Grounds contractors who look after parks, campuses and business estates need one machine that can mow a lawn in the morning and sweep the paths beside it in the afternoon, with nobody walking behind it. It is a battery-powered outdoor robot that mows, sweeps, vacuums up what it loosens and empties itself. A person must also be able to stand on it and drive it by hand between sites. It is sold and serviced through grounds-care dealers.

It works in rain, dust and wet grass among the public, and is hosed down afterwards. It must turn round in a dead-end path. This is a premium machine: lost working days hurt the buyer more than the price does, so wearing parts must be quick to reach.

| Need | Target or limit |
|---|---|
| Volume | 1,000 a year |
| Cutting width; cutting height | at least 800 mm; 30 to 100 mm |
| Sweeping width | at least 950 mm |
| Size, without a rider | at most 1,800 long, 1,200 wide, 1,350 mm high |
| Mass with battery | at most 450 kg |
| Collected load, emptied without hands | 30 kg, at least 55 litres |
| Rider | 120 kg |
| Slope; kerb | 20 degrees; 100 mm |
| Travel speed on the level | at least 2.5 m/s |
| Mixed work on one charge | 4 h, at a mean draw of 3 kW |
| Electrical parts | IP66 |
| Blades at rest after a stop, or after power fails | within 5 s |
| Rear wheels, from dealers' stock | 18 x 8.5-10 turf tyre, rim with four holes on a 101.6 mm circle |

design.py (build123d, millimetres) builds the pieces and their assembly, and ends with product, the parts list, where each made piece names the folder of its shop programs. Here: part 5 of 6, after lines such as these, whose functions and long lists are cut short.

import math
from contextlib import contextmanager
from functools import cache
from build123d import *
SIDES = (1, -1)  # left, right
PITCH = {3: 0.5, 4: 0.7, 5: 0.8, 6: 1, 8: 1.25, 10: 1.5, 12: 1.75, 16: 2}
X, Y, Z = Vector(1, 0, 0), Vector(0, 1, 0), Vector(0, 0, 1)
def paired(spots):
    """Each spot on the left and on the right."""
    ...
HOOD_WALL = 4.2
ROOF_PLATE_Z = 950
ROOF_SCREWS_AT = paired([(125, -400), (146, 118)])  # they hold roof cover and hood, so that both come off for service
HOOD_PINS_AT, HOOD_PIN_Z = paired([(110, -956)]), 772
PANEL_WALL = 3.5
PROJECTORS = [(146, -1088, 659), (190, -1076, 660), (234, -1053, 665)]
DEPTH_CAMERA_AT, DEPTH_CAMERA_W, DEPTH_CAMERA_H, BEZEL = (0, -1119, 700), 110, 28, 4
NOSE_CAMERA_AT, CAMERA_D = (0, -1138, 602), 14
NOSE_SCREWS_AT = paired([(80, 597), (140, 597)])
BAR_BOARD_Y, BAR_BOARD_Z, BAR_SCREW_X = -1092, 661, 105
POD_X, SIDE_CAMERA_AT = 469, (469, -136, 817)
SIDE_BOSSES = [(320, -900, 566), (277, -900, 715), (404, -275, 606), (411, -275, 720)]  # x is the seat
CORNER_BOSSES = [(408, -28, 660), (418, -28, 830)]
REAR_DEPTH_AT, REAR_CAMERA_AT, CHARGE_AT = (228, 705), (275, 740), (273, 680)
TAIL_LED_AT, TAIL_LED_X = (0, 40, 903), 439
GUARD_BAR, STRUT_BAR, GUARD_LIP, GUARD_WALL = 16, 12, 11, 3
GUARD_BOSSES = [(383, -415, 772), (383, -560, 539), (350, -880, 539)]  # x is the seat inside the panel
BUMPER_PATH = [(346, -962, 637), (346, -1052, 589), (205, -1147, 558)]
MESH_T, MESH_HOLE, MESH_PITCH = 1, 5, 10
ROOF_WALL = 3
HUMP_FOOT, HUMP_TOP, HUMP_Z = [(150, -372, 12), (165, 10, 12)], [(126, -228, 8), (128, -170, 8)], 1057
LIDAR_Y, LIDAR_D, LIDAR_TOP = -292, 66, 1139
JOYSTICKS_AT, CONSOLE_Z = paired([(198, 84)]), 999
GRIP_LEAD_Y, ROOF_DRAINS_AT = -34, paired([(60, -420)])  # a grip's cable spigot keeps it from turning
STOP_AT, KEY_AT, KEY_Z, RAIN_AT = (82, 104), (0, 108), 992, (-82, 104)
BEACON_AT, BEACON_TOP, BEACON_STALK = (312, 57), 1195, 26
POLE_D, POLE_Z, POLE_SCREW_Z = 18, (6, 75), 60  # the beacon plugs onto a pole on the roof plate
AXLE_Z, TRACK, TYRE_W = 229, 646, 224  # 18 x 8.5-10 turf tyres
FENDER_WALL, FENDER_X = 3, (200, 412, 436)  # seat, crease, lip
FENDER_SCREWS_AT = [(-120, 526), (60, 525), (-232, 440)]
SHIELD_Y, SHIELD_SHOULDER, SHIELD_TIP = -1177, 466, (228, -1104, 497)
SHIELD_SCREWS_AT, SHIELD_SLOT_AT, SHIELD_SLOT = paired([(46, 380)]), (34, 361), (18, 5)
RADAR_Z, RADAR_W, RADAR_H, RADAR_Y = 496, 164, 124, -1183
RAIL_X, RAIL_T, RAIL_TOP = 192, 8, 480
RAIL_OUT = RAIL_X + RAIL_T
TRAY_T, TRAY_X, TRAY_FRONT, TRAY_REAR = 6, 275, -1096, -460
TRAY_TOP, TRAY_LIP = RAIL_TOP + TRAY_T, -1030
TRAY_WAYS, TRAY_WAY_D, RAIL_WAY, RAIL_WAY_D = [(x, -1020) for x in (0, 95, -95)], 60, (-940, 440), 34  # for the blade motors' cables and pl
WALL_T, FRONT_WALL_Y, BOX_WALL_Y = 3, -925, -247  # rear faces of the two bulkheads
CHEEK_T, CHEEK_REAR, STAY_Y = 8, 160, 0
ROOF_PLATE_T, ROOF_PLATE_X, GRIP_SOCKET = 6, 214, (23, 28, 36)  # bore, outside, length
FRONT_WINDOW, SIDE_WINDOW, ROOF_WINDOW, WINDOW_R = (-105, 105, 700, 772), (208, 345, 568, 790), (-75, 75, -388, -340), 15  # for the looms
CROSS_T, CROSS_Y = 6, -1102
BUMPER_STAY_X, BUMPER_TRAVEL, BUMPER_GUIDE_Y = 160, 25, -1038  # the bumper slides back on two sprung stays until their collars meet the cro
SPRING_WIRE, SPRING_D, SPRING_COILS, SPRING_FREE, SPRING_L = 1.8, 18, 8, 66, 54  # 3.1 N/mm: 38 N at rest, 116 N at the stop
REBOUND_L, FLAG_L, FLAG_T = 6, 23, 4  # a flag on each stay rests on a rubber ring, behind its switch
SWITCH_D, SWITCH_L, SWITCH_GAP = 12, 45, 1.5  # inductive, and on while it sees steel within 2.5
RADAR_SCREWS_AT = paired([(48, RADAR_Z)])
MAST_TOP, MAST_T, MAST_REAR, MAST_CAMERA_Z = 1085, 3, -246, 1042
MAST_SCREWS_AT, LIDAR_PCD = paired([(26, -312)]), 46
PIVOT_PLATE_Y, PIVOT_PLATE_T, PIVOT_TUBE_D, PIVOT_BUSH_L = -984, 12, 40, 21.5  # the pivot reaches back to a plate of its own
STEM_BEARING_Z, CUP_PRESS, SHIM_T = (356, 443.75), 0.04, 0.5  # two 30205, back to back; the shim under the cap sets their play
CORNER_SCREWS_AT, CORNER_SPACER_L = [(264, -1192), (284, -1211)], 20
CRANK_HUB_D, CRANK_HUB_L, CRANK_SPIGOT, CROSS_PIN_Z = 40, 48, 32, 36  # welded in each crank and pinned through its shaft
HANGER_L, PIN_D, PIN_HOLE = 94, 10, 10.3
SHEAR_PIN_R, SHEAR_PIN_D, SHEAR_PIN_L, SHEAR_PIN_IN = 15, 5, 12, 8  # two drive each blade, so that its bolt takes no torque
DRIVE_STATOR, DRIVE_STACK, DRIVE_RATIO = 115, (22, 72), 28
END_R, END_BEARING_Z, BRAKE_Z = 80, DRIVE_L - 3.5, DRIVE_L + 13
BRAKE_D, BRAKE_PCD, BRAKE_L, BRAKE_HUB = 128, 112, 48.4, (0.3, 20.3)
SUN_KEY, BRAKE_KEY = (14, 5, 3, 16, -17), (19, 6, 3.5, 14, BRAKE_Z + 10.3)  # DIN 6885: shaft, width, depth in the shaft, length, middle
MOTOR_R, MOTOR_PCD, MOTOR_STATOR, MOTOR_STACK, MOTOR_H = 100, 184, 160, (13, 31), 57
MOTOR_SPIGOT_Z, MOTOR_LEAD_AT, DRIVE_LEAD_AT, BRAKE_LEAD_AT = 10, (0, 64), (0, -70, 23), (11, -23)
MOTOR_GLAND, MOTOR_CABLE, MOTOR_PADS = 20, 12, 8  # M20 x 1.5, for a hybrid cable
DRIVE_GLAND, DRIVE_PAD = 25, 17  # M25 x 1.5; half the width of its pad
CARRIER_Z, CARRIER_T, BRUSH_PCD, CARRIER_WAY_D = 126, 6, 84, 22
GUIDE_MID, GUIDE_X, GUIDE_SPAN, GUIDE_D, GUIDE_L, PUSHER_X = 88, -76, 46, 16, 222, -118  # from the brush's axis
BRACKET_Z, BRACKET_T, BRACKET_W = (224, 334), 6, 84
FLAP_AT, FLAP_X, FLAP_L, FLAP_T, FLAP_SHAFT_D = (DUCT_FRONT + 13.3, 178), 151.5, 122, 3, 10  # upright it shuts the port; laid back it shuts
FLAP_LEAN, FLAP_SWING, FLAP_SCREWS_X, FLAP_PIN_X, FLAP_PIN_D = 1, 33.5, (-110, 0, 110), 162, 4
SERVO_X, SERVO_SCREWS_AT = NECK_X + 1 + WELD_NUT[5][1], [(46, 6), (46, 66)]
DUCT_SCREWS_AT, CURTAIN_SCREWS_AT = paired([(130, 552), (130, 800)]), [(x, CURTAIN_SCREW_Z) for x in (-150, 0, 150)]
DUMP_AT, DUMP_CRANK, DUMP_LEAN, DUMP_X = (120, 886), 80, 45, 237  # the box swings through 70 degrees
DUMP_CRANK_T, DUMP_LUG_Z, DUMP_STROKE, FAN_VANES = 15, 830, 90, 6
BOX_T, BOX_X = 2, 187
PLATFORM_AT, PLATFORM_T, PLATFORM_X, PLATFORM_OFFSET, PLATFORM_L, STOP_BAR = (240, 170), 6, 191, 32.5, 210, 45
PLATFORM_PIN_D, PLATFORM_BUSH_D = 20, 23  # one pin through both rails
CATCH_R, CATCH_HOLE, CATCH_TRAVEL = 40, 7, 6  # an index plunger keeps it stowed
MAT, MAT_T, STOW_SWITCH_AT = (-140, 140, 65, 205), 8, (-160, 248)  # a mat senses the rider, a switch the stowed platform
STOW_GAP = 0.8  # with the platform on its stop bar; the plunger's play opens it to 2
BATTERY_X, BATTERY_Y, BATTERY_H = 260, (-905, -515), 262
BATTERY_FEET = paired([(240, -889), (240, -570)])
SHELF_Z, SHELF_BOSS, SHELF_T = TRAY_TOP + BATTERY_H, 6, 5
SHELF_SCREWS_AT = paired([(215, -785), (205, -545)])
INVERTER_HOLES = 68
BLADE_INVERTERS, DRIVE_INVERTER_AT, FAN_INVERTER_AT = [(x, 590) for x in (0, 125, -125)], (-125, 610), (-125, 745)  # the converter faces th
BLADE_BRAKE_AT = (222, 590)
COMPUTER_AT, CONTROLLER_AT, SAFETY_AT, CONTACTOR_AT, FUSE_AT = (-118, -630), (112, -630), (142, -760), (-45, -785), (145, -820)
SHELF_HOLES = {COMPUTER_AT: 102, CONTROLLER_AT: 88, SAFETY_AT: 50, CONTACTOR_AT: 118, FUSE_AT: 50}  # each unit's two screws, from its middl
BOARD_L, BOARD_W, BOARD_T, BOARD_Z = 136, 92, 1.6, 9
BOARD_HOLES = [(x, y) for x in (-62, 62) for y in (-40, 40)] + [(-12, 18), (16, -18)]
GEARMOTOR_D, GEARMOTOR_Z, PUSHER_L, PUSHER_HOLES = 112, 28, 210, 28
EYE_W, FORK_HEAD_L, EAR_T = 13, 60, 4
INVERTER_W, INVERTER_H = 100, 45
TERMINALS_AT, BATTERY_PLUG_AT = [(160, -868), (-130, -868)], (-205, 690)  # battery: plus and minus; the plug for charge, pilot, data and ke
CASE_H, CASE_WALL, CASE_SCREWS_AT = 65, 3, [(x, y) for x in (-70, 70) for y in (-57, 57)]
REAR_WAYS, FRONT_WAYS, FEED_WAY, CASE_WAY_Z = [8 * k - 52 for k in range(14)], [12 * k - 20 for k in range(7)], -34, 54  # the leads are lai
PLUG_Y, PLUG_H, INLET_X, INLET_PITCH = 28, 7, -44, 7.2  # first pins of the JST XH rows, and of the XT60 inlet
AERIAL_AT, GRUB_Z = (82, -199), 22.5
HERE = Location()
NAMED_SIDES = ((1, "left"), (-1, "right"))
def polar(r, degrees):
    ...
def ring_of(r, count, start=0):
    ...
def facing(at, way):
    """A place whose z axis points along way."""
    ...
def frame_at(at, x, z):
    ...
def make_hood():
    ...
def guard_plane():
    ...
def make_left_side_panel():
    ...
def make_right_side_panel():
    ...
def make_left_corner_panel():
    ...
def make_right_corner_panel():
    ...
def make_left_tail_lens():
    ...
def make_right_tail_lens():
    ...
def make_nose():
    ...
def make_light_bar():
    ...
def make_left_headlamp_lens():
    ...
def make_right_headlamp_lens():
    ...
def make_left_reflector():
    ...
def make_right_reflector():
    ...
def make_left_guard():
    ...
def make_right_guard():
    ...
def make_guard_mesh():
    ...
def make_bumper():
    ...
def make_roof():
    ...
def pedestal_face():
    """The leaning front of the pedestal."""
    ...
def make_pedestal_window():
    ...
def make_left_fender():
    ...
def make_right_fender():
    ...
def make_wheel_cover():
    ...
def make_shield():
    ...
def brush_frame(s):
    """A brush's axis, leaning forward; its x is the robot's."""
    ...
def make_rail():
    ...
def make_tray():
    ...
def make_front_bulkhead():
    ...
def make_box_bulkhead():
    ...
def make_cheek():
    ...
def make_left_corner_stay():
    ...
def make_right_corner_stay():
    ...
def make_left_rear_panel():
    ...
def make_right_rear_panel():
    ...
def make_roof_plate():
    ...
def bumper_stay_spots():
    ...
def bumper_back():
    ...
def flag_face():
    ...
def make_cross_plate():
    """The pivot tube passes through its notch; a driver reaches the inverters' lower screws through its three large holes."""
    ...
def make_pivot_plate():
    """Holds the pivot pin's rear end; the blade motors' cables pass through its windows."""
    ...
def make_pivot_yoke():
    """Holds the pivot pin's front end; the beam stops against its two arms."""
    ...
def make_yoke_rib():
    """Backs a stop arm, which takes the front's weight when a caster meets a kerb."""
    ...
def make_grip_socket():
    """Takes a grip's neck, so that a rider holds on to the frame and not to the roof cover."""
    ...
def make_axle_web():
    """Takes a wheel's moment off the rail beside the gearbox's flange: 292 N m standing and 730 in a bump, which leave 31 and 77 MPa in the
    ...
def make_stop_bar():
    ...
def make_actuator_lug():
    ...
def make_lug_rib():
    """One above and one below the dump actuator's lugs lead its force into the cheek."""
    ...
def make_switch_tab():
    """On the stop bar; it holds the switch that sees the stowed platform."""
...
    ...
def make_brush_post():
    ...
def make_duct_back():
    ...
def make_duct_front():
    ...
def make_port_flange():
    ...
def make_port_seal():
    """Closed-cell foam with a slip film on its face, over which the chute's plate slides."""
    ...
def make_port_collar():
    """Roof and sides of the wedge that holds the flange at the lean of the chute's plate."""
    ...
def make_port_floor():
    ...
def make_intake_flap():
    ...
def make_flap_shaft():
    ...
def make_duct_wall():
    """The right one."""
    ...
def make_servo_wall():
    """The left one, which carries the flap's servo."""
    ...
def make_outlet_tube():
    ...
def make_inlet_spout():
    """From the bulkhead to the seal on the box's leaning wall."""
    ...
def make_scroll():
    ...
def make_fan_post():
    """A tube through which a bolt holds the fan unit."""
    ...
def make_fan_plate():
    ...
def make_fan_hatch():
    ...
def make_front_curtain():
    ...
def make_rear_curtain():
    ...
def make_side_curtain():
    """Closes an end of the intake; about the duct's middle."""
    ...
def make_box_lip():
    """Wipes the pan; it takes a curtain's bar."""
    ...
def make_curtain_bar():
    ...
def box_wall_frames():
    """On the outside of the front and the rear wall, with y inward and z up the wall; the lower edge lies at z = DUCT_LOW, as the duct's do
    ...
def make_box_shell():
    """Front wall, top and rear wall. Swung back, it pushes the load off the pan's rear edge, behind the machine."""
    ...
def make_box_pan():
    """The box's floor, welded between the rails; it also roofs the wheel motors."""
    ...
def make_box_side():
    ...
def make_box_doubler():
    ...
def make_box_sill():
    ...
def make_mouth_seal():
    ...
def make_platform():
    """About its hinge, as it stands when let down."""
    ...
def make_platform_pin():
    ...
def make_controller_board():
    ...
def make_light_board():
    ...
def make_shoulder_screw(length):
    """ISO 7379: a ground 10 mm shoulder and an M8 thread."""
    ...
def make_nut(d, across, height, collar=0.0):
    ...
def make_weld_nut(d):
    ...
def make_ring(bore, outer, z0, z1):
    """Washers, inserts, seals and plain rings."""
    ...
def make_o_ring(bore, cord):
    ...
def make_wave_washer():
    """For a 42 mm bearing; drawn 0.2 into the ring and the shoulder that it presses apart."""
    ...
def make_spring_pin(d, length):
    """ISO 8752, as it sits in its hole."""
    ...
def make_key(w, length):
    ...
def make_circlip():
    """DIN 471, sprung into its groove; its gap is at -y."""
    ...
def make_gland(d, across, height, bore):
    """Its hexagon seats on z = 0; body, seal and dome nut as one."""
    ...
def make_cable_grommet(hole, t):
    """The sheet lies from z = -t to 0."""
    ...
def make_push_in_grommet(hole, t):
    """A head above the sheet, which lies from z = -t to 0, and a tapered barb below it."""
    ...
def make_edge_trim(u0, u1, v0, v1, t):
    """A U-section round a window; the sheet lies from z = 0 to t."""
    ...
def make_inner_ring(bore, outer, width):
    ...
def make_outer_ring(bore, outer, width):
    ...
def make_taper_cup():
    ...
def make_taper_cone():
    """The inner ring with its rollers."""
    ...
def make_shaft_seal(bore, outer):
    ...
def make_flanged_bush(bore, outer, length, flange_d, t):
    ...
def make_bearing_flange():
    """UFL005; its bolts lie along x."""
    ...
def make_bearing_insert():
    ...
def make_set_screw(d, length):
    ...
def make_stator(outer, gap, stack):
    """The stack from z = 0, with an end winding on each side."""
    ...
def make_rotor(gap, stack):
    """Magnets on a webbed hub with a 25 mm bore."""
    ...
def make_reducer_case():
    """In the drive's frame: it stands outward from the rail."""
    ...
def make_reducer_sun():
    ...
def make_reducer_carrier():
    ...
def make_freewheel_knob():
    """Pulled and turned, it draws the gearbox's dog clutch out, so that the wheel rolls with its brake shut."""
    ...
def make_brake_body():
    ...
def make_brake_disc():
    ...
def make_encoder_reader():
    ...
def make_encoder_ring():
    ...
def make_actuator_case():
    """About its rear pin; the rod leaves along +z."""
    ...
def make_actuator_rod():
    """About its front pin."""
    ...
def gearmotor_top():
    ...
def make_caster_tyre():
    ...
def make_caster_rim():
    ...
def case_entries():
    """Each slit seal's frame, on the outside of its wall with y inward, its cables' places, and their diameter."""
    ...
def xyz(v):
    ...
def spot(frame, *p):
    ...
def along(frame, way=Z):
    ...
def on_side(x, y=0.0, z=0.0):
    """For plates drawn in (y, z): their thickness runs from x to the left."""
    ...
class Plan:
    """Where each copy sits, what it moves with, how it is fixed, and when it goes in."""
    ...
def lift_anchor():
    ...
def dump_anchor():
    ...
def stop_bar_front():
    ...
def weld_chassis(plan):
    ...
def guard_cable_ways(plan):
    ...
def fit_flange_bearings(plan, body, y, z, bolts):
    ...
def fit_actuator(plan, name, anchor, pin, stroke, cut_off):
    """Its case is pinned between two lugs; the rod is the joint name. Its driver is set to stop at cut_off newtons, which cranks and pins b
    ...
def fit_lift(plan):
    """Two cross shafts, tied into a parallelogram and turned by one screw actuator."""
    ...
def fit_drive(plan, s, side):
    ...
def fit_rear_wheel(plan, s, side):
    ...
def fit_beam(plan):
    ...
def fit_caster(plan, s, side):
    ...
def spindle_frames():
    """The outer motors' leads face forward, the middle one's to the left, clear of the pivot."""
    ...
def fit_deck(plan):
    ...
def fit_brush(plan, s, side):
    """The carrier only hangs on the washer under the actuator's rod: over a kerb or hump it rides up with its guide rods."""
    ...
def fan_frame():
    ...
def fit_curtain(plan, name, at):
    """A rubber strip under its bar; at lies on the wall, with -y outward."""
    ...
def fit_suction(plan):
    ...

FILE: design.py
def fit_box(plan):
    hinge, way = Vector(0, *DUMP_AT), Vector(0, *polar(1, 180 + DUMP_LEAN))
    with plan.group("box", Y * 480, body="box"):
        shell = plan.put("Box shell", HERE)
        for wall in box_wall_frames():
            plan.screws("Weld nut M5", [(x, BOX_T, z) for x, z in CURTAIN_SCREWS_AT], Y, wall, weld=shell)
        doublers = []
        for s in SIDES:
            wall = plan.put("Box side", on_side(BOX_X - BOX_T if s > 0 else -BOX_X), X * s * 30, weld=shell)
            doublers.append(plan.put("Box doubler", on_side(BOX_X - BOX_T - 4 if s > 0 else BOX_T - BOX_X), X * -s * 30, weld=wall))
        plan.put("Box sill", HERE, Y * 30, weld=shell)
        shaft = plan.put("Dump shaft", frame_at(hinge, way, X), X * 440, weld=doublers)
        plan.put("Mouth seal", box_wall_frames()[0], -Y * 40, glue=shell)
        for wall in box_wall_frames():
            fit_curtain(plan, "Box lip", wall)
    fit_flange_bearings(plan, "box", *DUMP_AT, Z)
    plan.crank("Dump crank", frame_at(hinge + X * (DUMP_X + DUMP_CRANK_T / 2), way, X), frame_at(hinge + X * dump_hub_x(), way, X), shaft, X, "box")
    pin = hinge + way * DUMP_CRANK + X * (DUMP_X + DUMP_CRANK_T + 8)
    fit_actuator(plan, "dump", Vector(pin.X, *dump_anchor()), pin, DUMP_STROKE, 2000)
    plan.screws("Shoulder screw 10x16", [pin + X * 8], X, travel=32, body="box")
    plan.joint("box", "chassis", hinge, X)
    plan.loop("dump", "box", pin)


def fit_switch(plan, face, back, move):
    """It looks rearward through a plate whose front is at y = back, clamped between its two nuts."""
    plan.put("Proximity switch", facing(face, Y), move)
    for y, way in ((back, -Y), (back + CROSS_T, Y)):
        plan.screws("Switch nut M12", [(face[0], y, face[2])], way, travel=abs(face[1] - SWITCH_L * (way.Y < 0) - y) + 2)

def fit_platform(plan):
    hinge = Vector(0, *PLATFORM_AT)
    catch = facing(hinge + X * PLATFORM_X + Z * CATCH_R, -X)
    fit_switch(plan, (STOW_SWITCH_AT[0], hinge.Y - PLATFORM_OFFSET - STOW_GAP, STOW_SWITCH_AT[1]), stop_bar_front() - CROSS_T, Y * 50)
    with plan.group("platform", Y * 120, body="platform"):
        platform = plan.put("Platform", Pos(hinge) * Rot(90, 0, 0))
        plan.put("Safety mat", Pos(hinge) * Rot(90, 0, 0), -Y * 20, glue=platform)
        for s in SIDES:
            plan.put("Platform bush", facing(hinge + X * s * (PLATFORM_X - PLATFORM_T), X * -s), X * -s * 15, press=platform)
    plan.put("Platform pin", facing(hinge, X), X * 410)
    for s in SIDES:
        plan.end_bolt(hinge + X * s * RAIL_OUT, X * s)
    plan.put("Thin nut M12", catch * Pos(0, 0, PLATFORM_T), -X * 20, body="platform")
    body, pin = plan.step([plan.place("Index plunger", catch, "platform"), plan.place("Index plunger pin", catch, "platform catch")], -X * 40)
    plan.joint("platform", "chassis", hinge, -X, range=[0, 90], after={"platform catch": CATCH_TRAVEL}, holds_by=[pin, "Rail-1"])
    plan.joint("platform catch", "platform", catch.position, -X, "slide", range=[0, CATCH_TRAVEL], holds_by=[body, pin])  # by the plunger's own spring
    plan.stops += [{"joint": "platform", "at": angle, "between": [platform, "Stop bar-1"]} for angle in (0, 90)]


def fit_camera(plan, at, way, wall=PANEL_WALL):
    plan.put("Colour camera", facing(at, way), way * 40)
    plan.screws("Panel nut M14", [Vector(at) - way * wall], -way, travel=30)


def fit_rear_panels(plan):
    """Two depth cameras and a colour camera watch the ground behind and the box's swing."""
    back = CHEEK_REAR - WALL_T
    for s in SIDES:
        at = frame_at((s * REAR_DEPTH_AT[0], back + 22, REAR_DEPTH_AT[1]), Z, Y)
        plan.put("Depth camera", at, -Y * 40)
        plan.screws("Socket screw M3x6", paired([(DEPTH_CAMERA_W / 2 + 10, 0, -25)]), -Z, at)
    fit_camera(plan, (REAR_CAMERA_AT[0], CHEEK_REAR, REAR_CAMERA_AT[1]), Y, WALL_T)
    plan.put("Charge socket", facing((-CHARGE_AT[0], CHEEK_REAR, CHARGE_AT[1]), Y), Y * 45)
    plan.screws("Panel nut M32", [(-CHARGE_AT[0], back, CHARGE_AT[1])], -Y, travel=40)


def fit_unit(plan, name, at, holes, screw="Socket screw M5x10"):
    plan.put(name, at, along(at) * 30)
    plan.screws(screw, paired([(holes, 0, EAR_T)]), Z, at)


def light_board_frame():
    return frame_at((0, BAR_BOARD_Y, BAR_BOARD_Z), X, -Y)


def fit_nose(plan):
    """Lenses and lamps are bedded in butyl, which lets go when it is warmed."""
    with plan.group("nose", -Y * 250):
        nose = plan.put("Nose", HERE)
        plan.put("Light board", light_board_frame(), -Y * 40)
        plan.screws("Tapping screw 2.9x9.5", paired([(BAR_SCREW_X, 0, BOARD_T)]), Z, light_board_frame())
        plan.put("Light bar", HERE, -Y * 40, glue=nose)
        for s, side in NAMED_SIDES:
            plan.put(f"{side.title()} reflector", HERE, -Y * 120, glue=nose)
            plan.screws("Projector", [(s * x, y, z) for x, y, z in PROJECTORS], -Y, travel=70, glue=nose)
            plan.put(f"{side.title()} headlamp lens", HERE, -Y * 120, glue=nose)
        fit_camera(plan, NOSE_CAMERA_AT, -Y)
        at = frame_at(DEPTH_CAMERA_AT, X, -Y)
        plan.put("Depth camera", at, Y * 40)
        plan.screws("Tapping screw 3.5x13", paired([(DEPTH_CAMERA_W / 2 + 10, 0, -25)]), -Z, at)
    plan.screws("Hex tapping screw 4.8x19", [(x, CROSS_Y + CROSS_T, z) for x, z in NOSE_SCREWS_AT], Y)


def fit_radar(plan):
    plan.put("Radar housing", HERE, -Y * 60)
    fit_unit(plan, "Radar", frame_at((0, CROSS_Y - 3, RADAR_Z), X, -Y), RADAR_SCREWS_AT[0][0], "Socket screw M5x16")
    plan.put("Radar cover", HERE, -Y * 30)
    plan.screws("Tapping screw 2.9x13", [(x, RADAR_Y + 2, z) for x, z in radar_bezel_screws()], -Y)


def fit_flank(plan, s, side):
    out, title = X * s, side.title()
    plan.put(f"{title} fender", HERE, out * 260)
    plan.screws("Flanged screw M6x12", [(s * (FENDER_X[0] + FENDER_WALL), y, z) for y, z in FENDER_SCREWS_AT], out)
    with plan.group(side + " side", out * 220):
        plan.put(f"{title} side panel", HERE)
        fit_camera(plan, (s * SIDE_CAMERA_AT[0], *SIDE_CAMERA_AT[1:]), out)
    plan.screws("Hex tapping screw 4.8x16", [(s * (x - WALL_T), y, z) for x, y, z in SIDE_BOSSES], -out)
    with plan.group(side + " corner", out * 260):
        panel = plan.put(f"{title} corner panel", HERE)
        plan.screws("Insert M5x8", [(s * x, y, z) for x, y, z in CORNER_BOSSES], -out, press=panel)
        plan.put("Tail lamp", facing((s * TAIL_LED_X, *TAIL_LED_AT[1:]), out), out * 40, glue=panel)
        plan.put(f"{title} tail lens", HERE, out * 110, glue=panel)
    plan.screws("Socket screw M5x10", [(s * (x - WALL_T), y, z) for x, y, z in CORNER_BOSSES], -out)


def fit_guard(plan, s, side):
    """It goes on after the bumper, whose end it covers."""
    out = X * s
    with plan.group(side + " guard", out * 140):
        guard = plan.put(f"{side.title()} guard", HERE)
        plane = guard_plane().offset(-GUARD_LIP - GUARD_WALL - MESH_T * (s > 0))
        plan.put("Guard mesh", frame_at(*((v.X * k, v.Y * abs(k) * j, v.Z * j) for v, k, j in ((plane.origin, s, 1), (plane.x_dir, s, 1), (plane.z_dir, 1, s)))), out * -80, glue=guard)
    plan.screws("Tapping screw 4.8x32", [(s * (x - 12), y, z) for x, y, z in GUARD_BOSSES], -out, travel=100, then=[Z * 600])


def fit_inverters(plan):
    """Three for the blades, with their brake; two for the wheels and one for the fan, with the converter."""
    for name, (x, z) in zip(["Inverter"] * 3 + ["Blade brake"], (*BLADE_INVERTERS, BLADE_BRAKE_AT)):
        at = frame_at((x, FRONT_WALL_Y - WALL_T, z), Z, -Y)
        plan.put(name, at, -Y * 56, Z * 320)
        for u in (-INVERTER_HOLES, INVERTER_HOLES):
            plan.screws("Socket screw M5x12", [(u, 0, EAR_T)], Z, at, travel=75, then=[Z * 320])
    for name, s, at in (("Inverter", 1, DRIVE_INVERTER_AT), ("Inverter", -1, DRIVE_INVERTER_AT), ("Inverter", -1, FAN_INVERTER_AT), ("Converter", 1, FAN_INVERTER_AT)):
        fit_unit(plan, name, frame_at((s * RAIL_OUT, *at), Y, X * s), INVERTER_HOLES)


def shelf_top():
    return SHELF_Z + SHELF_BOSS + SHELF_T


def fit_electrics(plan):
    plan.put("Battery", HERE, Z * 520)
    plan.screws("Socket screw M8x20", [(x, y, TRAY_TOP + 8) for x, y in BATTERY_FEET], Z)
    with plan.group("shelf", Z * 250):
        plan.put("Shelf", HERE)
        for name, at in (("Computer", COMPUTER_AT), ("Safety relay", SAFETY_AT), ("Contactor", CONTACTOR_AT), ("Main fuse", FUSE_AT), ("Controller case", CONTROLLER_AT)):
            fit_unit(plan, name, Pos(*at, shelf_top()), SHELF_HOLES[at])
        case = Pos(*CONTROLLER_AT, shelf_top())
        plan.put("Controller board", case * Pos(0, 0, BOARD_Z), Z * 45)
        plan.screws("Socket screw M3x6", [(*p, BOARD_Z + BOARD_T) for p in BOARD_HOLES], Z, case)
        for wall, (at, _, _) in case_entries().items():
            plan.put(wall + " entry seal", case * at, Z * 25)
        plan.put("Controller lid", case * Pos(0, 0, CASE_H), Z * 20)
        plan.screws("Socket screw M4x10", [(*p, CASE_H + 3) for p in CASE_SCREWS_AT], Z, case)
    plan.screws("Socket screw M6x12", [(x, y, shelf_top()) for x, y in SHELF_SCREWS_AT], Z)


def fit_top(plan):
    with plan.group("mast", Z * 60):
        plan.put("Mast", HERE)
        plan.put("Lidar", Pos(0, LIDAR_Y, MAST_TOP), Z * 20)
        plan.screws("Socket screw M4x10", [(u, LIDAR_Y + v, MAST_TOP - MAST_T) for u, v in ring_of(LIDAR_PCD / 2, 3, 270)], -Z)
        plan.put("Mast camera", frame_at((0, MAST_REAR - MAST_T, MAST_CAMERA_Z), X, -Y), -Y * 90)
        plan.screws("Socket screw M4x10", paired([(16, MAST_REAR, MAST_CAMERA_Z)]), Y)
    plan.screws("Button screw M6x10", [(x, y, ROOF_PLATE_Z + MAST_T) for x, y in MAST_SCREWS_AT], Z)
    plan.screws("Hood socket", [(x, y, HOOD_PIN_Z + 13) for x, y in HOOD_PINS_AT], Z, snap="Front bulkhead-1")
    plan.put("Beacon pole", Pos(*BEACON_AT, ROOF_PLATE_Z), Z * 20)  # wired before the hood goes on, and the hood lifts off over it
    plan.put("Hood", HERE, Z * 420)
    with plan.group("roof", Z * 220):
        roof = plan.put("Roof", HERE)
        plan.put("Pedestal window", pedestal_face().location, -Y * 20, glue=roof)
        plan.put("Aerial", Pos(*AERIAL_AT, HUMP_Z - ROOF_WALL - 14), -Z * 60, glue=roof)
        plan.screws("Joystick", [(x, y, CONSOLE_Z) for x, y in JOYSTICKS_AT], Z, travel=55)
        plan.step([plan.place("Stop switch", Pos(*STOP_AT, CONSOLE_Z)), plan.place("Stop button", Pos(*STOP_AT, CONSOLE_Z))], Z * 55)
        plan.put("Key switch", Pos(*KEY_AT, KEY_Z), Z * 45)
        plan.put("Rain sensor", Pos(*RAIN_AT, CONSOLE_Z), Z * 30)
        plan.screws("Panel nut M22", [(x, y, CONSOLE_Z - ROOF_WALL) for x, y in (*JOYSTICKS_AT, STOP_AT, RAIN_AT)] + [(*KEY_AT, KEY_Z - ROOF_WALL)], -Z, travel=50)
    plan.screws("Flanged screw M6x16", [(x, y, ROOF_PLATE_Z + HOOD_WALL + ROOF_WALL) for x, y in ROOF_SCREWS_AT], Z, travel=70)
    plan.step([plan.place("Beacon stalk", Pos(*BEACON_AT, ROOF_PLATE_Z)), plan.place("Beacon dome", Pos(*BEACON_AT, BEACON_TOP - 38))], Z * 80)
    plan.screws("Set screw M5x6", [(0, POLE_D / 2 + 6, POLE_SCREW_Z)], Y, Pos(*BEACON_AT, ROOF_PLATE_Z))


def fit_bumper(plan):
    """A push of 90 N trips it within 2 mm; the other 23 are for stopping from the creeping speed of 0.3 m/s, which takes 20."""
    spots, stays, rings = bumper_stay_spots(), [], []
    for x, z in spots:
        fit_switch(plan, (x, flag_face() - SWITCH_GAP, z - FLAG_L), BUMPER_GUIDE_Y, Y * 48)
    with plan.group("bumper", -Y * 110, body="bumper"):
        tube = plan.put("Bumper", HERE)
        for x, z in spots:
            seats = [x, BUMPER_GUIDE_Y - SPRING_L, z], [x, BUMPER_GUIDE_Y, z]
            stays.append(plan.put("Bumper stay", facing((x, bumper_back(), z), Y), Y * 20, weld=tube))
            plan.springs.append({"copy": plan.put("Bumper spring", facing(seats[0], Y), Y * 70), "from": ["bumper", seats[0]], "to": ["chassis", seats[1]]})
    for x, z in spots:
        rings.append(plan.put("Bumper buffer", facing((x, flag_face(), z), -Y), Y * 10, body="bumper"))
        plan.put("Bumper flag", frame_at((x, flag_face() + FLAG_T / 2, z), -Z, Y), Y * 10, body="bumper")
        plan.screws("Hex bolt M6x16", [(x, flag_face() + FLAG_T, z)], Y, body="bumper")
    plan.joint("bumper", "chassis", (0, CROSS_Y, spots[0][1]), Y, "slide", range=[0, BUMPER_TRAVEL])
    plan.stops += [{"joint": "bumper", "at": 0, "between": [rings[0], "Bumper guide-1"]}, {"joint": "bumper", "at": BUMPER_TRAVEL, "between": [stays[0], "Cross plate-1"]}]


def planned():
    plan = Plan()
    weld_chassis(plan)
    guard_cable_ways(plan)
    fit_lift(plan)
    fit_beam(plan)
    for s, side in NAMED_SIDES:
        fit_drive(plan, s, side)
        fit_caster(plan, s, side)
    fit_suction(plan)
    fit_box(plan)
    fit_platform(plan)
    fit_deck(plan)
    for s, side in NAMED_SIDES:
        fit_brush(plan, s, side)
    plan.put("Shield", HERE, -Y * 60)
    plan.screws("Button screw M5x20", [(x, SHIELD_Y + 2, z) for x, z in SHIELD_SCREWS_AT], -Y)
    fit_inverters(plan)
    fit_rear_panels(plan)
    fit_nose(plan)
    for s, side in NAMED_SIDES:
        fit_flank(plan, s, side)
    fit_bumper(plan)
    for s, side in NAMED_SIDES:
        fit_guard(plan, s, side)
        fit_rear_wheel(plan, s, side)
    fit_radar(plan)
    fit_electrics(plan)
    fit_top(plan)
    return plan


# ---------------------------------------------------------------- harness
# The cables are bundled and tied to the chassis every 150 mm, and each ends in a sealed keyed plug; ties and plugs aren't drawn

def cable(d, *corners, finish="black rubber"):
    """A cable through rounded corners. A name among them is the body that carries the corners after it."""
    body, points = "chassis", []
    for corner in corners:
        if isinstance(corner, str):
            body = corner
        else:
            points.append((body, Vector(corner)))
    ways = [(b - a).normalized() for (_, a), (_, b) in zip(points, points[1:])]
    through = [(*points[0], ways[0])]
    for (body, p), before, after in zip(points[1:], ways, ways[1:]):
        cut = 3.3 * d * math.tan(math.radians(before.get_angle(after)) / 2)
        through += [(body, p - before * cut, before), (body, p + after * cut, after)] if cut > 0.5 else [(body, p, after)]
    through.append((*points[-1], ways[-1]))
    return {"d": d, "finish": finish, "through": [[body, [round(c, 1) for c in p], [round(c, 3) for c in way]] for body, p, way in through]}


def on(s, *corners):
    """Corners given for the left side, on side s."""
    return [c if isinstance(c, str) else (s * c[0], *c[1:]) for c in corners]


def plug_top():
    return shelf_top() + BOARD_Z + BOARD_T + PLUG_H


def port(u, way, reach):
    """From a plug on the controller's board up and out through its case."""
    x, y, z = CONTROLLER_AT[0] + u, CONTROLLER_AT[1] + way * (PLUG_Y + 2), shelf_top() + CASE_WAY_Z
    return [(x, y, plug_top()), (x, y, z), (x, CONTROLLER_AT[1] + way * reach, z)]


def power_cables():
    (plus, minus), (u, v), (x, z) = TERMINALS_AT, CONTACTOR_AT, BATTERY_PLUG_AT
    left, right, front, plug, face = u + 110, u - 110, v - 60, BATTERY_Y[1] + 20, DRIVE_INVERTER_AT[0] - 60
    runs = [(16, (plus[0], plus[1] + 15, 778), (plus[0], FUSE_AT[1] - 19, 778)), (16, (FUSE_AT[0] - 42, FUSE_AT[1], 780), (left, FUSE_AT[1], 780)), (16, (minus[0], minus[1] + 15, 778), (minus[0], front, 778))]
    for start, lane in ((0, 0), (56, 82), (-84, -84)):  # blade inverters
        runs.append((13, (start, front, 770), (start, front - 18, 770), (lane, -898, 757), (lane, -959, 757), (lane, -959, BLADE_INVERTERS[0][1] + 60)))
    for s, end in ((1, left), (-1, right)):  # wheel inverters
        runs.append((18, (end, -790, 827), *on(s, (272, -790, 827), (272, -560, 827), (262, -420, 640), (226, -310, 640), (226, face, 640))))
    for s, end, d in ((1, left, 10), (-1, right, 13)):  # converter and fan inverter
        runs.append((d, (end, -755, 824), *on(s, (245, -755, 824), (250, -560, 820), (226, -330, 770), (226, face, 770))))
    inlet, feed = CONTROLLER_AT[0] + INLET_X + INLET_PITCH / 2, (CONTROLLER_AT[1] + FEED_WAY, shelf_top() + CASE_WAY_Z)
    runs.append((11, (226, face, 725), (226, -400, 725), (170, -505, 852), (-8, -505, 852), (-8, -560, feed[1]), (-8, *feed), (inlet, *feed), (inlet, feed[0], plug_top())))
    for k in (-7, 7):  # charging
        runs.append((12, (-CHARGE_AT[0], CHEEK_REAR - 38, CHARGE_AT[1] + k), (-CHARGE_AT[0], -290, CHARGE_AT[1] + k), (x, -450, z + k - 7), (x, plug, z + k - 7)))
    return [cable(*run, finish="orange rubber") for run in runs]


def motor_cables():
    """Each blade motor's cable hangs free in a loop from its last grommet or window, long enough for the deck's whole travel."""
    runs, face = [], FRONT_WALL_Y - WALL_T - INVERTER_H
    for at, (u, v), z in zip(spindle_frames(), TRAY_WAYS, (595, 575, 615)):
        x, y, lead = spot(at, *MOTOR_LEAD_AT, MOTOR_STACK[1] + 6.5)
        loop = on(math.copysign(1, u), (95, v, 442), (105, *RAIL_WAY), (245, *RAIL_WAY), (245, v - 5, 442), (333, v - 5, 442), (298, y - 25, 442)) if u else [(0, v, 442), (-82, v, 442), (-82, -870, 450), (x, -870, 450)]
        runs.append(cable(MOTOR_CABLE, (u, face, 545), (u, v, 545), *loop, "deck", (x, y, 375), (x, y, lead)))
        runs.append(cable(7, (u, face, z), (u, face - 26, z), (BLADE_BRAKE_AT[0], face - 26, z), (BLADE_BRAKE_AT[0], face, z)))  # the same three phases to the blade brake
    for s in SIDES:
        gland = frame_at((s * RAIL_X, 0, AXLE_Z), Y * s, X * -s) * drive_lead()
        runs.append(cable(17, *on(s, (226, DRIVE_INVERTER_AT[0] - 60, 590), (226, -303, 590), (169, -303, 490), (169, -303, 400), (169, -180, 400)), spot(gland, 0, 0, 88), spot(gland, 0, 0, -9)))
    motor = spot(fan_frame(), *MOTOR_LEAD_AT, MOTOR_STACK[1] + 6.5)
    runs.append(cable(MOTOR_CABLE, (-226, FAN_INVERTER_AT[0] - 60, 725), (-226, -400, 725), (-215, -470, 800), (-100, -490, 865), (0, -541, 865), (0, -541, motor.Z), motor))
    return runs


def safety_cables():
    """From the safety relay's end to its switches and to the blade brake's relays; and from the key switch to the battery."""
    def lead(k, lane, *end):
        y, z = SAFETY_AT[1] + 14 * (k % 3 - 1), 775 + 14 * (k // 3)
        return cable(5, (SAFETY_AT[0] + 42, y, z), (lane, y, z), *end)

    def to_bumper(s):
        x, z, tail = BUMPER_STAY_X, BUMPER_PATH[2][2] - FLAG_L, flag_face() - SWITCH_GAP - SWITCH_L
        return on(s, (x + 36, -1012, 700), (x + 36, -1012, z), (x + 36, tail - 17, z), (x, tail - 17, z), (x, tail, z))

    (x, y), (socket_x, socket_z), (plug_x, plug_z), plug = SAFETY_AT, CHARGE_AT, BATTERY_PLUG_AT, BATTERY_Y[1] + 20
    mat = PLATFORM_AT[0] - PLATFORM_OFFSET - MAT_T / 2
    (u, w), stow = STOW_SWITCH_AT, PLATFORM_AT[0] - PLATFORM_OFFSET - STOW_GAP - SWITCH_L

    def to_rear(x, y):
        return [(x + 20, -480, 760), (x + 25, y, 700), (x + 25, y, 510), (x - 90, y, 510), (x - 90, y, 385), (x - 90, -200, 385), (x - 150, 0, 350)]

    return [lead(0, 205, (205, -950, 765), (205, -950, BLADE_BRAKE_AT[1] + 60)),
            lead(1, 213, (213, -985, 765), *to_bumper(1)),
            lead(3, 205, (205, -880, 789), (195, -995, 775), (0, -1012, 772), (-140, -1012, 765), *to_bumper(-1)),
            cable(5, (x - 42, y - 12, 790), (CONTACTOR_AT[0] + 110, y - 12, 790)),  # the contactor's mirror contact
            cable(5, (x - 42, y + 10, 790), (80, y + 10, 790), (80, -706, 790), (8, -706, 790), (8, -670, 790), (COMPUTER_AT[0] + 94, -670, 790)),  # the computer's guard field
            cable(5, (x, y - 13, shelf_top() + 45), (x, y - 13, 862), (-150, -680, 862), (-235, -520, 850), (-socket_x - 10, -470, 790), (-socket_x - 10, -290, socket_z), (-socket_x - 10, CHEEK_REAR - 38, socket_z)),  # plug detect
            cable(5, (10 - socket_x, CHEEK_REAR - 38, socket_z), (10 - socket_x, -285, socket_z), (plug_x + 15, -445, plug_z), (plug_x + 15, plug, plug_z)),  # charge pilot
            cable(5, (plug_x - 15, plug, plug_z), (plug_x - 15, plug + 22, plug_z), (plug_x - 15, plug + 22, 775), (plug_x + 5, -520, 775), (plug_x + 5, COMPUTER_AT[1] + 70, 775)),  # the battery's CAN
            lead(5, 205, (205, -540, 850), (66, -470, 932), (66, -360, 932), (66, -360, 968), (STOP_AT[0], -300, 966), (STOP_AT[0], STOP_AT[1] - 10, 966)),
            lead(2, 222, *to_rear(222, -275), (60, 150, 320), (u + 50, 146, w), (u, 140, w), (u, stow, w)),
            lead(4, 230, *to_rear(230, -283), (120, 160, 330), (120, 160, 150), (165, 160, 150), (165, 160, 255), "platform", (165, mat, 255), (MAT[1], mat, 255)),
            cable(5, (KEY_AT[0], KEY_AT[1] - 10, 962), (KEY_AT[0], 60, 962), (-66, -100, 962), (-66, -360, 966), (-66, -360, 930), (-66, -450, 930), (BATTERY_PLUG_AT[0], -470, 860),
                  (BATTERY_PLUG_AT[0], -470, BATTERY_PLUG_AT[1] + 16), (BATTERY_PLUG_AT[0], BATTERY_Y[1] + 20, BATTERY_PLUG_AT[1] + 16))]


def control_cables():
    ends, lead, dump = [], JOYSTICKS_AT[0][1] + GRIP_LEAD_Y, DUMP_X + DUMP_CRANK_T + 60
    for s, side in NAMED_SIDES:
        at, (x, y, z) = brush_frame(s), (RAIL_X - BRAKE_Z - BRAKE_L - 10, s * BRAKE_LEAD_AT[0], AXLE_Z - BRAKE_LEAD_AT[1])
        ends += [on(s, (212, -470, 760), (208, -318, 700), (208, -318, 495), (150, -318, 495), (150, -318, 360), (150, -200, 360), (40, y - 60, 345), (-11, y, 335), (-11, y, z), (x, y, z)),  # brake and encoder
                 [(s * 240, -470, 750), spot(at, s * PUSHER_X, GUIDE_MID, 600), spot(at, s * PUSHER_X, GUIDE_MID, BRACKET_Z[1] + PUSHER_L)],
                 [*on(s, (295, -490, 750), (295, -490, 600), (365, -470, 540)), side + " brush float", spot(at, 0, 0, 215), spot(at, 0, 0, gearmotor_top())],
                 on(s, (240, -440, 860), (350, -290, 903), (370, TAIL_LED_AT[1], 903), (TAIL_LED_X - 24, *TAIL_LED_AT[1:])),
                 on(s, (55, -470, 925), (55, -360, 925), (55, -360, 965), (95, -290, 965), (95, -10, 965), (150, lead, 970), (JOYSTICKS_AT[0][0], lead, 970), (JOYSTICKS_AT[0][0], lead, CONSOLE_Z - 6))]  # joystick
    (y, z), (v, w) = lift_anchor(), dump_anchor()
    ends += [[(116, -448, 740), (116, -448, z), (52, -448, z), "deck lift actuator", (52, -480, z), (52, y - 26, z)],
             [(dump, -400, 770), (dump, -222, 770), "dump actuator", (dump, -222, w), (dump, v + 26, w)],
             [(230, -440, 880), (290, -290, 915), (290, -60, 912), (*BEACON_AT, 905), (*BEACON_AT, ROOF_PLATE_Z - 14)],
             [(40, -470, 932), (40, -360, 932), (40, -360, 966), (RAIN_AT[0], -270, 966), (RAIN_AT[0], 30, 954), (*RAIN_AT, 954), (*RAIN_AT, CONSOLE_Z - 24)]]
    ends.sort(key=lambda end: Vector(end[0]).X)
    runs = [cable(5, *port(u, 1, 78 + 4 * k), *([(end[0][0], -552 + 4 * k, 780)] if end[0][0] < -200 else []), *end) for k, (u, end) in enumerate(zip(REAR_WAYS, ends))]
    z, (x, y) = shelf_top() + CASE_WAY_Z, (CONTROLLER_AT[0] + FRONT_WAYS[3], SAFETY_AT[1] + 28)
    runs += [cable(5, *port(FRONT_WAYS[1], -1, 86), (COMPUTER_AT[0] + 94, -690, z)), cable(5, *port(FRONT_WAYS[2], -1, 110), (CONTACTOR_AT[0] + 110, -740, z)),
             cable(5, *port(FRONT_WAYS[3], -1, 82), (x, y + 20, 778), (x, y, 778))]  # computer; contactor's coil and CAN; safety relay
    servo = spot(on_side(SERVO_X, *FLAP_AT), 11, 74, 24)
    runs.append(cable(5, *port(FRONT_WAYS[0], -1, 72), (CONTROLLER_AT[0] + FRONT_WAYS[0], -702, 872), (180, -440, 872), (180, -440, 530), (180, -350, 450), (180, -350, 335), servo + Z * 35, servo))
    board = light_board_frame().position
    lamps = [[(s * 62, -1000, 757), *on(s, (PROJECTORS[0][0] - 5, -1020, 720), (PROJECTORS[0][0] - 5, -1020, PROJECTORS[0][2]), (PROJECTORS[0][0] - 5, PROJECTORS[0][1] + 46, PROJECTORS[0][2]))] for s in SIDES]
    for u, end in zip(FRONT_WAYS[4:], [lamps[1], [(30, -1040, 757), (0, -1040, 720), (0, -1040, board.Z), board], lamps[0]]):
        runs.append(cable(5, *port(u, -1, 210 + u / 2), (end[0][0], -840 - u / 2, z), (end[0][0], -897, 757), *end))
    for s in SIDES:  # from projector to projector
        for (x0, y0, z0), (x1, y1, z1) in zip(PROJECTORS, PROJECTORS[1:]):
            runs.append(cable(3, *on(s, (x0 + 5, y0 + 46, z0), (x0 + 5, y1 + 60, z0), (x1 - 5, y1 + 60, z1), (x1 - 5, y1 + 46, z1))))
    return runs


def sensor_cables():
    def forward(k, *end):
        x, lane = -180 - 10 * k, -50 + 9 * k
        return cable(5, (x, -700, 785), (x, -890 - 6 * k, 785), (lane, -890 - 6 * k, 785), (lane, -915, 760), (lane, -1005, 760), *end)

    def from_tail(k, x, z, length, *way):
        return cable(5, (k, -560, 785), (k, -542, 785), *way, (math.copysign(295, x), -290, z), (math.copysign(295, x), 50, z), (x, 100, z), (x, CHEEK_REAR - length, z))

    def rearward(k, *end):
        return cable(5, (-190 + 30 * k, -560, 802), (-190 + 30 * k, -525, 802), *end)

    def rising(x):
        return [(x, -470, 924), (x, -360, 924), (x, -360, 970)]

    x, y, z = SIDE_CAMERA_AT
    return [forward(0, (-30, -1040, 700), (-30, DEPTH_CAMERA_AT[1] + 34, 700)), forward(1, (-20, -1020, 602), (0, -1070, 602), (0, NOSE_CAMERA_AT[1] + 30, 602)),
            forward(2, (-32, -1005, RADAR_Z + 14), (0, -1075, RADAR_Z + 14), (0, CROSS_Y - 3, RADAR_Z + 14)),
            rearward(0, (-300, -420, z), (-385, -290, z), (-385, y, z), (30 - x, y, z)), rearward(4, (-40, -505, 830), (250, -480, 830), (385, -290, z), (385, y, z), (x - 30, y, z)),
            rearward(1, *rising(-45), (-40, -300, 1010), (-40, -292, 1066), (0, LIDAR_Y, 1066), (0, LIDAR_Y, MAST_TOP)), rearward(2, *rising(0), (0, -290, 990), (0, -290, MAST_CAMERA_Z - 18)),
            rearward(3, *rising(20), (AERIAL_AT[0], -300, 974), (*AERIAL_AT, 1000), (*AERIAL_AT, HUMP_Z - ROOF_WALL - 14)),
            from_tail(-175, -REAR_DEPTH_AT[0], REAR_DEPTH_AT[1], 15, (-295, -460, 770)), from_tail(-55, *REAR_DEPTH_AT, 15, (295, -500, 775)), from_tail(-40, *REAR_CAMERA_AT, 30, (295, -510, 785))]


# ---------------------------------------------------------------- the product

def placed(piece, places):
    return [at * piece for at in places]


def made(folder, material, finish):
    return {"folder": folder, "material": material, "finish": finish}


def bought(name, grams=None, material=None, finish=None, **more):
    return {key: value for key, value in {"bought": name, "grams": grams, "material": material, "finish": finish, **more}.items() if value}

def thread(d, at, way, length, male=False, pitch=None):
    return {"male": male, "d": d, "pitch": pitch or PITCH[d], "from": xyz(at), "to": xyz(Vector(at) + way * length)}


def tapped_holes(d, spots, way, depth):
    return [thread(d, p, way, depth) for p in spots]


if __name__ == "__main__":
    plan = planned()
    assembly = Compound(children=[
        *placed(make_rail(), plan.at["Rail"]),  # Rail
        *placed(make_axle_web(), plan.at["Axle web"]),  # Axle web
        *placed(make_stop_bar(), plan.at["Stop bar"]),  # Stop bar
        *placed(make_switch_tab(), plan.at["Switch tab"]),  # Switch tab
        *placed(make_tray(), plan.at["Tray"]),  # Tray
        *placed(make_cross_plate(), plan.at["Cross plate"]),  # Cross plate
        *placed(make_pivot_plate(), plan.at["Pivot plate"]),  # Pivot plate
        *placed(make_pivot_yoke(), plan.at["Pivot yoke"]),  # Pivot yoke
        *placed(make_yoke_rib(), plan.at["Yoke rib"]),  # Yoke rib
        *placed(make_front_bulkhead(), plan.at["Front bulkhead"]),  # Front bulkhead
        *placed(make_cheek(), plan.at["Cheek"]),  # Cheek
        *placed(make_box_bulkhead(), plan.at["Box bulkhead"]),  # Box bulkhead
        *placed(make_inlet_spout(), plan.at["Inlet spout"]),  # Inlet spout
        *placed(make_box_pan(), plan.at["Box pan"]),  # Box pan
        *placed(make_left_corner_stay(), plan.at["Left corner stay"]),  # Left corner stay
        *placed(make_right_corner_stay(), plan.at["Right corner stay"]),  # Right corner stay
        *placed(make_left_rear_panel(), plan.at["Left rear panel"]),  # Left rear panel
        *placed(make_right_rear_panel(), plan.at["Right rear panel"]),  # Right rear panel
        *placed(make_roof_plate(), plan.at["Roof plate"]),  # Roof plate
        *placed(make_grip_socket(), plan.at["Grip socket"]),  # Grip socket
        *placed(make_actuator_lug(), plan.at["Actuator lug"]),  # Actuator lug
        *placed(make_lug_rib(), plan.at["Lug rib"]),  # Lug rib
        *placed(make_lift_shaft(), plan.at["Lift shaft"]),  # Lift shaft
        *placed(make_fork_lever(), plan.at["Fork lever"]),  # Fork lever
        *placed(make_tie_lever(), plan.at["Tie lever"]),  # Tie lever
        *placed(make_lift_crank(), plan.at["Lift crank"]),  # Lift crank
        *placed(make_crank_hub(), plan.at["Crank hub"]),  # Crank hub
        *placed(make_tie_bar(), plan.at["Tie bar"]),  # Tie bar
        *placed(make_beam_top(), plan.at["Beam top"]),  # Beam top
        *placed(make_beam_front(), plan.at["Beam front"]),  # Beam front
        *placed(make_beam_rear(), plan.at["Beam rear"]),  # Beam rear
        *placed(make_beam_bottom(), plan.at["Beam bottom"]),  # Beam bottom
        *placed(make_beam_boss(), plan.at["Beam boss"]),  # Beam boss
        *placed(make_pivot_tube(), plan.at["Pivot tube"]),  # Pivot tube
        *placed(make_stem_tube(), plan.at["Stem tube"]),  # Stem tube
        *placed(make_pivot_pin(), plan.at["Pivot pin"]),  # Pivot pin
        *placed(make_drive_housing(), plan.at["Drive housing"]),  # Drive housing
        *placed(make_drive_shaft(), plan.at["Drive shaft"]),  # Drive shaft
        *placed(make_drive_shield(), plan.at["Drive shield"]),  # Drive shield
        *placed(make_brake_cover(), plan.at["Brake cover"]),  # Brake cover
        *placed(make_left_fork_half(), plan.at["Left fork half"]),  # Left fork half
        *placed(make_right_fork_half(), plan.at["Right fork half"]),  # Right fork half
        *placed(make_fork_gusset(), plan.at["Fork gusset"]),  # Fork gusset
        *placed(make_fork_doubler(), plan.at["Fork doubler"]),  # Fork doubler
        *placed(make_stem(), plan.at["Stem"]),  # Stem
        *placed(make_axle_sleeve(), plan.at["Axle sleeve"]),  # Axle sleeve
        *placed(make_axle_spacer(), plan.at["Axle spacer"]),  # Axle spacer
        *placed(make_stem_cap(), plan.at["Stem cap"]),  # Stem cap
        *placed(make_left_corner_guard(), plan.at["Left corner guard"]),  # Left corner guard
        *placed(make_right_corner_guard(), plan.at["Right corner guard"]),  # Right corner guard
        *placed(make_duct_back(), plan.at["Duct back"]),  # Duct back
        *placed(make_duct_wall(), plan.at["Duct wall"]),  # Duct wall
        *placed(make_outlet_tube(), plan.at["Outlet tube"]),  # Outlet tube
        *placed(make_duct_front(), plan.at["Duct front"]),  # Duct front
        *placed(make_port_seal(), plan.at["Port seal"]),  # Port seal
        *placed(make_port_collar(), plan.at["Port collar"]),  # Port collar
        *placed(make_port_floor(), plan.at["Port floor"]),  # Port floor
        *placed(make_port_flange(), plan.at["Port flange"]),  # Port flange
        *placed(make_servo_wall(), plan.at["Servo wall"]),  # Servo wall
        *placed(make_intake_flap(), plan.at["Intake flap"]),  # Intake flap
        *placed(make_flap_shaft(), plan.at["Flap shaft"]),  # Flap shaft
        *placed(make_front_curtain(), plan.at["Front curtain"]),  # Front curtain
        *placed(make_curtain_bar(), plan.at["Curtain bar"]),  # Curtain bar
        *placed(make_rear_curtain(), plan.at["Rear curtain"]),  # Rear curtain
        *placed(make_side_curtain(), plan.at["Side curtain"]),  # Side curtain
        *placed(make_fan_plate(), plan.at["Fan plate"]),  # Fan plate
        *placed(make_fan_hatch(), plan.at["Fan hatch"]),  # Fan hatch
        *placed(make_scroll(), plan.at["Scroll"]),  # Scroll
        *placed(make_fan_post(), plan.at["Fan post"]),  # Fan post
        *placed(make_motor_base(), plan.at["Motor base"]),  # Motor base
        *placed(make_motor_shaft(), plan.at["Motor shaft"]),  # Motor shaft
        *placed(make_motor_housing(), plan.at["Motor housing"]),  # Motor housing
        *placed(make_fan_hub(), plan.at["Fan hub"]),  # Fan hub
        *placed(make_fan_disc(), plan.at["Fan disc"]),  # Fan disc
        *placed(make_fan_vane(), plan.at["Fan vane"]),  # Fan vane
        *placed(make_mouth_seal(), plan.at["Mouth seal"]),  # Mouth seal
        *placed(make_box_shell(), plan.at["Box shell"]),  # Box shell
        *placed(make_box_side(), plan.at["Box side"]),  # Box side
        *placed(make_box_doubler(), plan.at["Box doubler"]),  # Box doubler
        *placed(make_box_sill(), plan.at["Box sill"]),  # Box sill
        *placed(make_box_lip(), plan.at["Box lip"]),  # Box lip
        *placed(make_dump_shaft(), plan.at["Dump shaft"]),  # Dump shaft
        *placed(make_dump_crank(), plan.at["Dump crank"]),  # Dump crank
        *placed(make_platform(), plan.at["Platform"]),  # Platform
        *placed(make_platform_pin(), plan.at["Platform pin"]),  # Platform pin
        *placed(make_deck_top(), plan.at["Deck top"]),  # Deck top
        *placed(make_deck_skirt(), plan.at["Deck skirt"]),  # Deck skirt
        *placed(make_discharge_chute(), plan.at["Discharge chute"]),  # Discharge chute
        *placed(make_chute_ramp(), plan.at["Chute ramp"]),  # Chute ramp
        *placed(make_chute_plate(), plan.at["Chute plate"]),  # Chute plate
        *placed(make_deck_baffle(), plan.at["Deck baffle"]),  # Deck baffle
        *placed(make_deck_scoop(), plan.at["Deck scoop"]),  # Deck scoop
        *placed(make_middle_baffle(), plan.at["Middle baffle"]),  # Middle baffle
        *placed(make_front_baffle(), plan.at["Front baffle"]),  # Front baffle
        *placed(make_outer_cheek(), plan.at["Outer cheek"]),  # Outer cheek
        *placed(make_inner_cheek(), plan.at["Inner cheek"]),  # Inner cheek
        *placed(make_nose_cheek(), plan.at["Nose cheek"]),  # Nose cheek
        *placed(make_clevis_half(), plan.at["Clevis half"]),  # Clevis half
        *placed(make_drag_lug(), plan.at["Drag lug"]),  # Drag lug
        *placed(make_blade_hub(), plan.at["Blade hub"]),  # Blade hub
        *placed(make_blade(), plan.at["Blade"]),  # Blade
        *placed(make_right_blade(), plan.at["Right blade"]),  # Right blade
        *placed(make_drag_link(), plan.at["Drag link"]),  # Drag link
        *placed(make_brush_bracket(), plan.at["Brush bracket"]),  # Brush bracket
        *placed(make_brush_carrier(), plan.at["Brush carrier"]),  # Brush carrier
        *placed(make_guide_rod(), plan.at["Guide rod"]),  # Guide rod
        *placed(make_brush_post(), plan.at["Brush post"]),  # Brush post
        *placed(make_shield(), plan.at["Shield"]),  # Shield
        *placed(make_nose(), plan.at["Nose"]),  # Nose
        *placed(make_light_board(), plan.at["Light board"]),  # Light board
        *placed(make_light_bar(), plan.at["Light bar"]),  # Light bar
        *placed(make_left_reflector(), plan.at["Left reflector"]),  # Left reflector
        *placed(make_left_headlamp_lens(), plan.at["Left headlamp lens"]),  # Left headlamp lens
        *placed(make_right_reflector(), plan.at["Right reflector"]),  # Right reflector
        *placed(make_right_headlamp_lens(), plan.at["Right headlamp lens"]),  # Right headlamp lens
        *placed(make_left_fender(), plan.at["Left fender"]),  # Left fender
        *placed(make_left_side_panel(), plan.at["Left side panel"]),  # Left side panel
        *placed(make_left_guard(), plan.at["Left guard"]),  # Left guard
        *placed(make_guard_mesh(), plan.at["Guard mesh"]),  # Guard mesh
        *placed(make_left_corner_panel(), plan.at["Left corner panel"]),  # Left corner panel
        *placed(make_left_tail_lens(), plan.at["Left tail lens"]),  # Left tail lens
        *placed(make_wheel_cover(), plan.at["Wheel cover"]),  # Wheel cover
        *placed(make_right_fender(), plan.at["Right fender"]),  # Right fender
        *placed(make_right_side_panel(), plan.at["Right side panel"]),  # Right side panel
        *placed(make_right_guard(), plan.at["Right guard"]),  # Right guard
        *placed(make_right_corner_panel(), plan.at["Right corner panel"]),  # Right corner panel
        *placed(make_right_tail_lens(), plan.at["Right tail lens"]),  # Right tail lens
        *placed(make_bumper(), plan.at["Bumper"]),  # Bumper
        *placed(make_bumper_stay(), plan.at["Bumper stay"]),  # Bumper stay
        *placed(make_bumper_guide(), plan.at["Bumper guide"]),  # Bumper guide
        *placed(make_bumper_flag(), plan.at["Bumper flag"]),  # Bumper flag
        *placed(make_bumper_spring(), plan.at["Bumper spring"]),  # Bumper spring
        *placed(make_radar_housing(), plan.at["Radar housing"]),  # Radar housing
        *placed(make_radar_cover(), plan.at["Radar cover"]),  # Radar cover
        *placed(make_shelf(), plan.at["Shelf"]),  # Shelf
        *placed(make_controller_board(), plan.at["Controller board"]),  # Controller board
        *placed(make_mast(), plan.at["Mast"]),  # Mast
        *placed(make_hood(), plan.at["Hood"]),  # Hood
        *placed(make_roof(), plan.at["Roof"]),  # Roof
        *placed(make_pedestal_window(), plan.at["Pedestal window"]),  # Pedestal window
        *placed(make_weld_nut(8), plan.at["Weld nut M8"]),  # Weld nut M8
        *placed(make_weld_nut(5), plan.at["Weld nut M5"]),  # Weld nut M5
        *placed(make_weld_nut(10), plan.at["Weld nut M10"]),  # Weld nut M10
        *placed(make_cable_grommet(TRAY_WAY_D, TRAY_T), plan.at["Tray grommet"]),  # Tray grommet
        *placed(make_cable_grommet(RAIL_WAY_D, RAIL_T), plan.at["Rail grommet"]),  # Rail grommet
        *placed(make_push_in_grommet(CARRIER_WAY_D, CARRIER_T), plan.at["Carrier grommet"]),  # Carrier grommet
        *placed(make_edge_trim(*SIDE_WINDOW, WALL_T), plan.at["Side edge trim"]),  # Side edge trim
        *placed(make_edge_trim(*FRONT_WINDOW, WALL_T), plan.at["Front edge trim"]),  # Front edge trim
        *placed(make_edge_trim(*ROOF_WINDOW, ROOF_PLATE_T), plan.at["Roof edge trim"]),  # Roof edge trim
        *placed(make_bearing_flange(), plan.at["Bearing flange"]),  # Bearing flange
        *placed(make_bearing_insert(), plan.at["Bearing insert"]),  # Bearing insert
        *placed(make_set_screw(5, 6), plan.at["Set screw M5x6"]),  # Set screw M5x6
        *placed(make_set_screw(6, 10), plan.at["Set screw M6x10"]),  # Set screw M6x10
        *placed(make_ring(10.5, 30, 0, 2.5), plan.at["Large washer M10"]),  # Large washer M10
        *placed(make_shoulder_screw(10), plan.at["Shoulder screw 10x10"]),  # Shoulder screw 10x10
        *placed(make_nut(8, 13, 4), plan.at["Thin nut M8"]),  # Thin nut M8
        *placed(make_spring_pin(PIN_D, CRANK_HUB_D), plan.at["Spring pin"]),  # Spring pin
        *placed(make_spring_pin(SHEAR_PIN_D, SHEAR_PIN_L), plan.at["Shear pin"]),  # Shear pin
        *placed(make_spring_pin(FLAP_PIN_D, 18), plan.at["Flap pin"]),  # Flap pin
        *placed(make_actuator_case(), plan.at["Actuator case"]),  # Actuator case
        *placed(make_actuator_rod(), plan.at["Actuator rod"]),  # Actuator rod
        *placed(make_nut(10, 16, 8.4, 3), plan.at["Lock nut M10"]),  # Lock nut M10
        *placed(make_nut(8, 13, 6.8, 2.4), plan.at["Lock nut M8"]),  # Lock nut M8
        *placed(make_weld_nut(6), plan.at["Weld nut M6"]),  # Weld nut M6
        *placed(make_flanged_bush(25, 28, PIVOT_BUSH_L, 35, 1.5), plan.at["Pivot bush"]),  # Pivot bush
        *placed(make_flanged_bush(PLATFORM_PIN_D + 0.08, PLATFORM_BUSH_D, 8, 30, 1.5), plan.at["Platform bush"]),  # Platform bush
        *placed(make_stator(DRIVE_STATOR - 0.04, 87, DRIVE_STACK[1] - DRIVE_STACK[0]), plan.at["Drive stator"]),  # Drive stator
        *placed(make_gland(MOTOR_GLAND, 22, 24, 13), plan.at["Gland M20"]),  # Gland M20
        *placed(make_gland(DRIVE_GLAND, 27, 30, 17), plan.at["Gland M25"]),  # Gland M25
        *placed(make_rotor(87, DRIVE_STACK[1] - DRIVE_STACK[0]), plan.at["Drive rotor"]),  # Drive rotor
        *placed(make_inner_ring(20, 47, 14), plan.at["Bearing 6204 inner ring"]),  # Bearing 6204 inner ring
        *placed(make_outer_ring(20, 47, 14), plan.at["Bearing 6204 outer ring"]),  # Bearing 6204 outer ring
        *placed(make_inner_ring(20, 42, 12), plan.at["Bearing 6004 inner ring"]),  # Bearing 6004 inner ring
        *placed(make_outer_ring(20, 42, 12), plan.at["Bearing 6004 outer ring"]),  # Bearing 6004 outer ring
        *placed(make_o_ring(115, 1.5), plan.at["Shield O-ring"]),  # Shield O-ring
        *placed(make_wave_washer(), plan.at["Wave washer"]),  # Wave washer
        *placed(make_shaft_seal(20, 40), plan.at["Drive seal"]),  # Drive seal
        *placed(make_key(SUN_KEY[1], SUN_KEY[3]), plan.at["Sun key"]),  # Sun key
        *placed(make_key(BRAKE_KEY[1], BRAKE_KEY[3]), plan.at["Brake key"]),  # Brake key
        *placed(make_brake_body(), plan.at["Brake"]),  # Brake
        *placed(make_brake_disc(), plan.at["Brake disc"]),  # Brake disc
        *placed(make_circlip(), plan.at["Circlip"]),  # Circlip
        *placed(make_encoder_reader(), plan.at["Encoder reader"]),  # Encoder reader
        *placed(make_encoder_ring(), plan.at["Encoder ring"]),  # Encoder ring
        *placed(make_set_screw(3, 5), plan.at["Set screw M3x5"]),  # Set screw M3x5
        *placed(make_o_ring(136, 2), plan.at["Cover O-ring"]),  # Cover O-ring
        *placed(make_gland(12, 14, 19, 6.5), plan.at["Gland M12"]),  # Gland M12
        *placed(make_nut(12, 15, 2.8), plan.at["Panel nut M12"]),  # Panel nut M12
        *placed(make_reducer_sun(), plan.at["Reducer sun"]),  # Reducer sun
        *placed(make_reducer_carrier(), plan.at["Reducer carrier"]),  # Reducer carrier
        *placed(make_reducer_case(), plan.at["Reducer case"]),  # Reducer case
        *placed(make_ring(40.2, 80, 0, 18), plan.at["Reducer bearing"]),  # Reducer bearing
        *placed(make_shaft_seal(37.6, 62), plan.at["Reducer seal"]),  # Reducer seal
        *placed(make_o_ring(59.5, 2), plan.at["Reducer O-ring"]),  # Reducer O-ring
        *placed(make_freewheel_knob(), plan.at["Freewheel knob"]),  # Freewheel knob
        *placed(make_taper_cup(), plan.at["Taper bearing cup"]),  # Taper bearing cup
        *placed(make_taper_cone(), plan.at["Taper bearing cone"]),  # Taper bearing cone
        *placed(make_shaft_seal(40, 52), plan.at["Stem seal"]),  # Stem seal
        *placed(make_caster_rim(), plan.at["Caster rim"]),  # Caster rim
        *placed(make_caster_tyre(), plan.at["Caster tyre"]),  # Caster tyre
        *placed(make_inner_ring(17, 40, 12), plan.at["Bearing 6203 inner ring"]),  # Bearing 6203 inner ring
        *placed(make_outer_ring(17, 40, 12), plan.at["Bearing 6203 outer ring"]),  # Bearing 6203 outer ring
        *placed(make_nut(12, 18, 10.8, 3.6), plan.at["Lock nut M12"]),  # Lock nut M12
        *placed(make_ring(25.1, 35, 0, SHIM_T), plan.at["Stem shim"]),  # Stem shim
        *placed(make_ring(54, 61, 0, 2.5), plan.at["Felt ring"]),  # Felt ring
        *placed(make_ring(6.4, 12, 0, CORNER_SPACER_L), plan.at["Spacer M6"]),  # Spacer M6
        *placed(make_ring(10.2, 18, 0, 4), plan.at["Spacer M10"]),  # Spacer M10
        *placed(make_ring(6.4, 18, 0, 1.6), plan.at["Large washer M6"]),  # Large washer M6
        *placed(make_ring(5.3, 15, 0, 1.2), plan.at["Large washer M5"]),  # Large washer M5
        *placed(make_shaft_seal(25, 40), plan.at["Motor seal"]),  # Motor seal
        *placed(make_rotor(122, MOTOR_STACK[1] - MOTOR_STACK[0]), plan.at["Motor rotor"]),  # Motor rotor
        *placed(make_inner_ring(25, 52, 15), plan.at["Bearing 6205 inner ring"]),  # Bearing 6205 inner ring
        *placed(make_outer_ring(25, 52, 15), plan.at["Bearing 6205 outer ring"]),  # Bearing 6205 outer ring
        *placed(make_o_ring(160, 1.5), plan.at["Motor O-ring"]),  # Motor O-ring
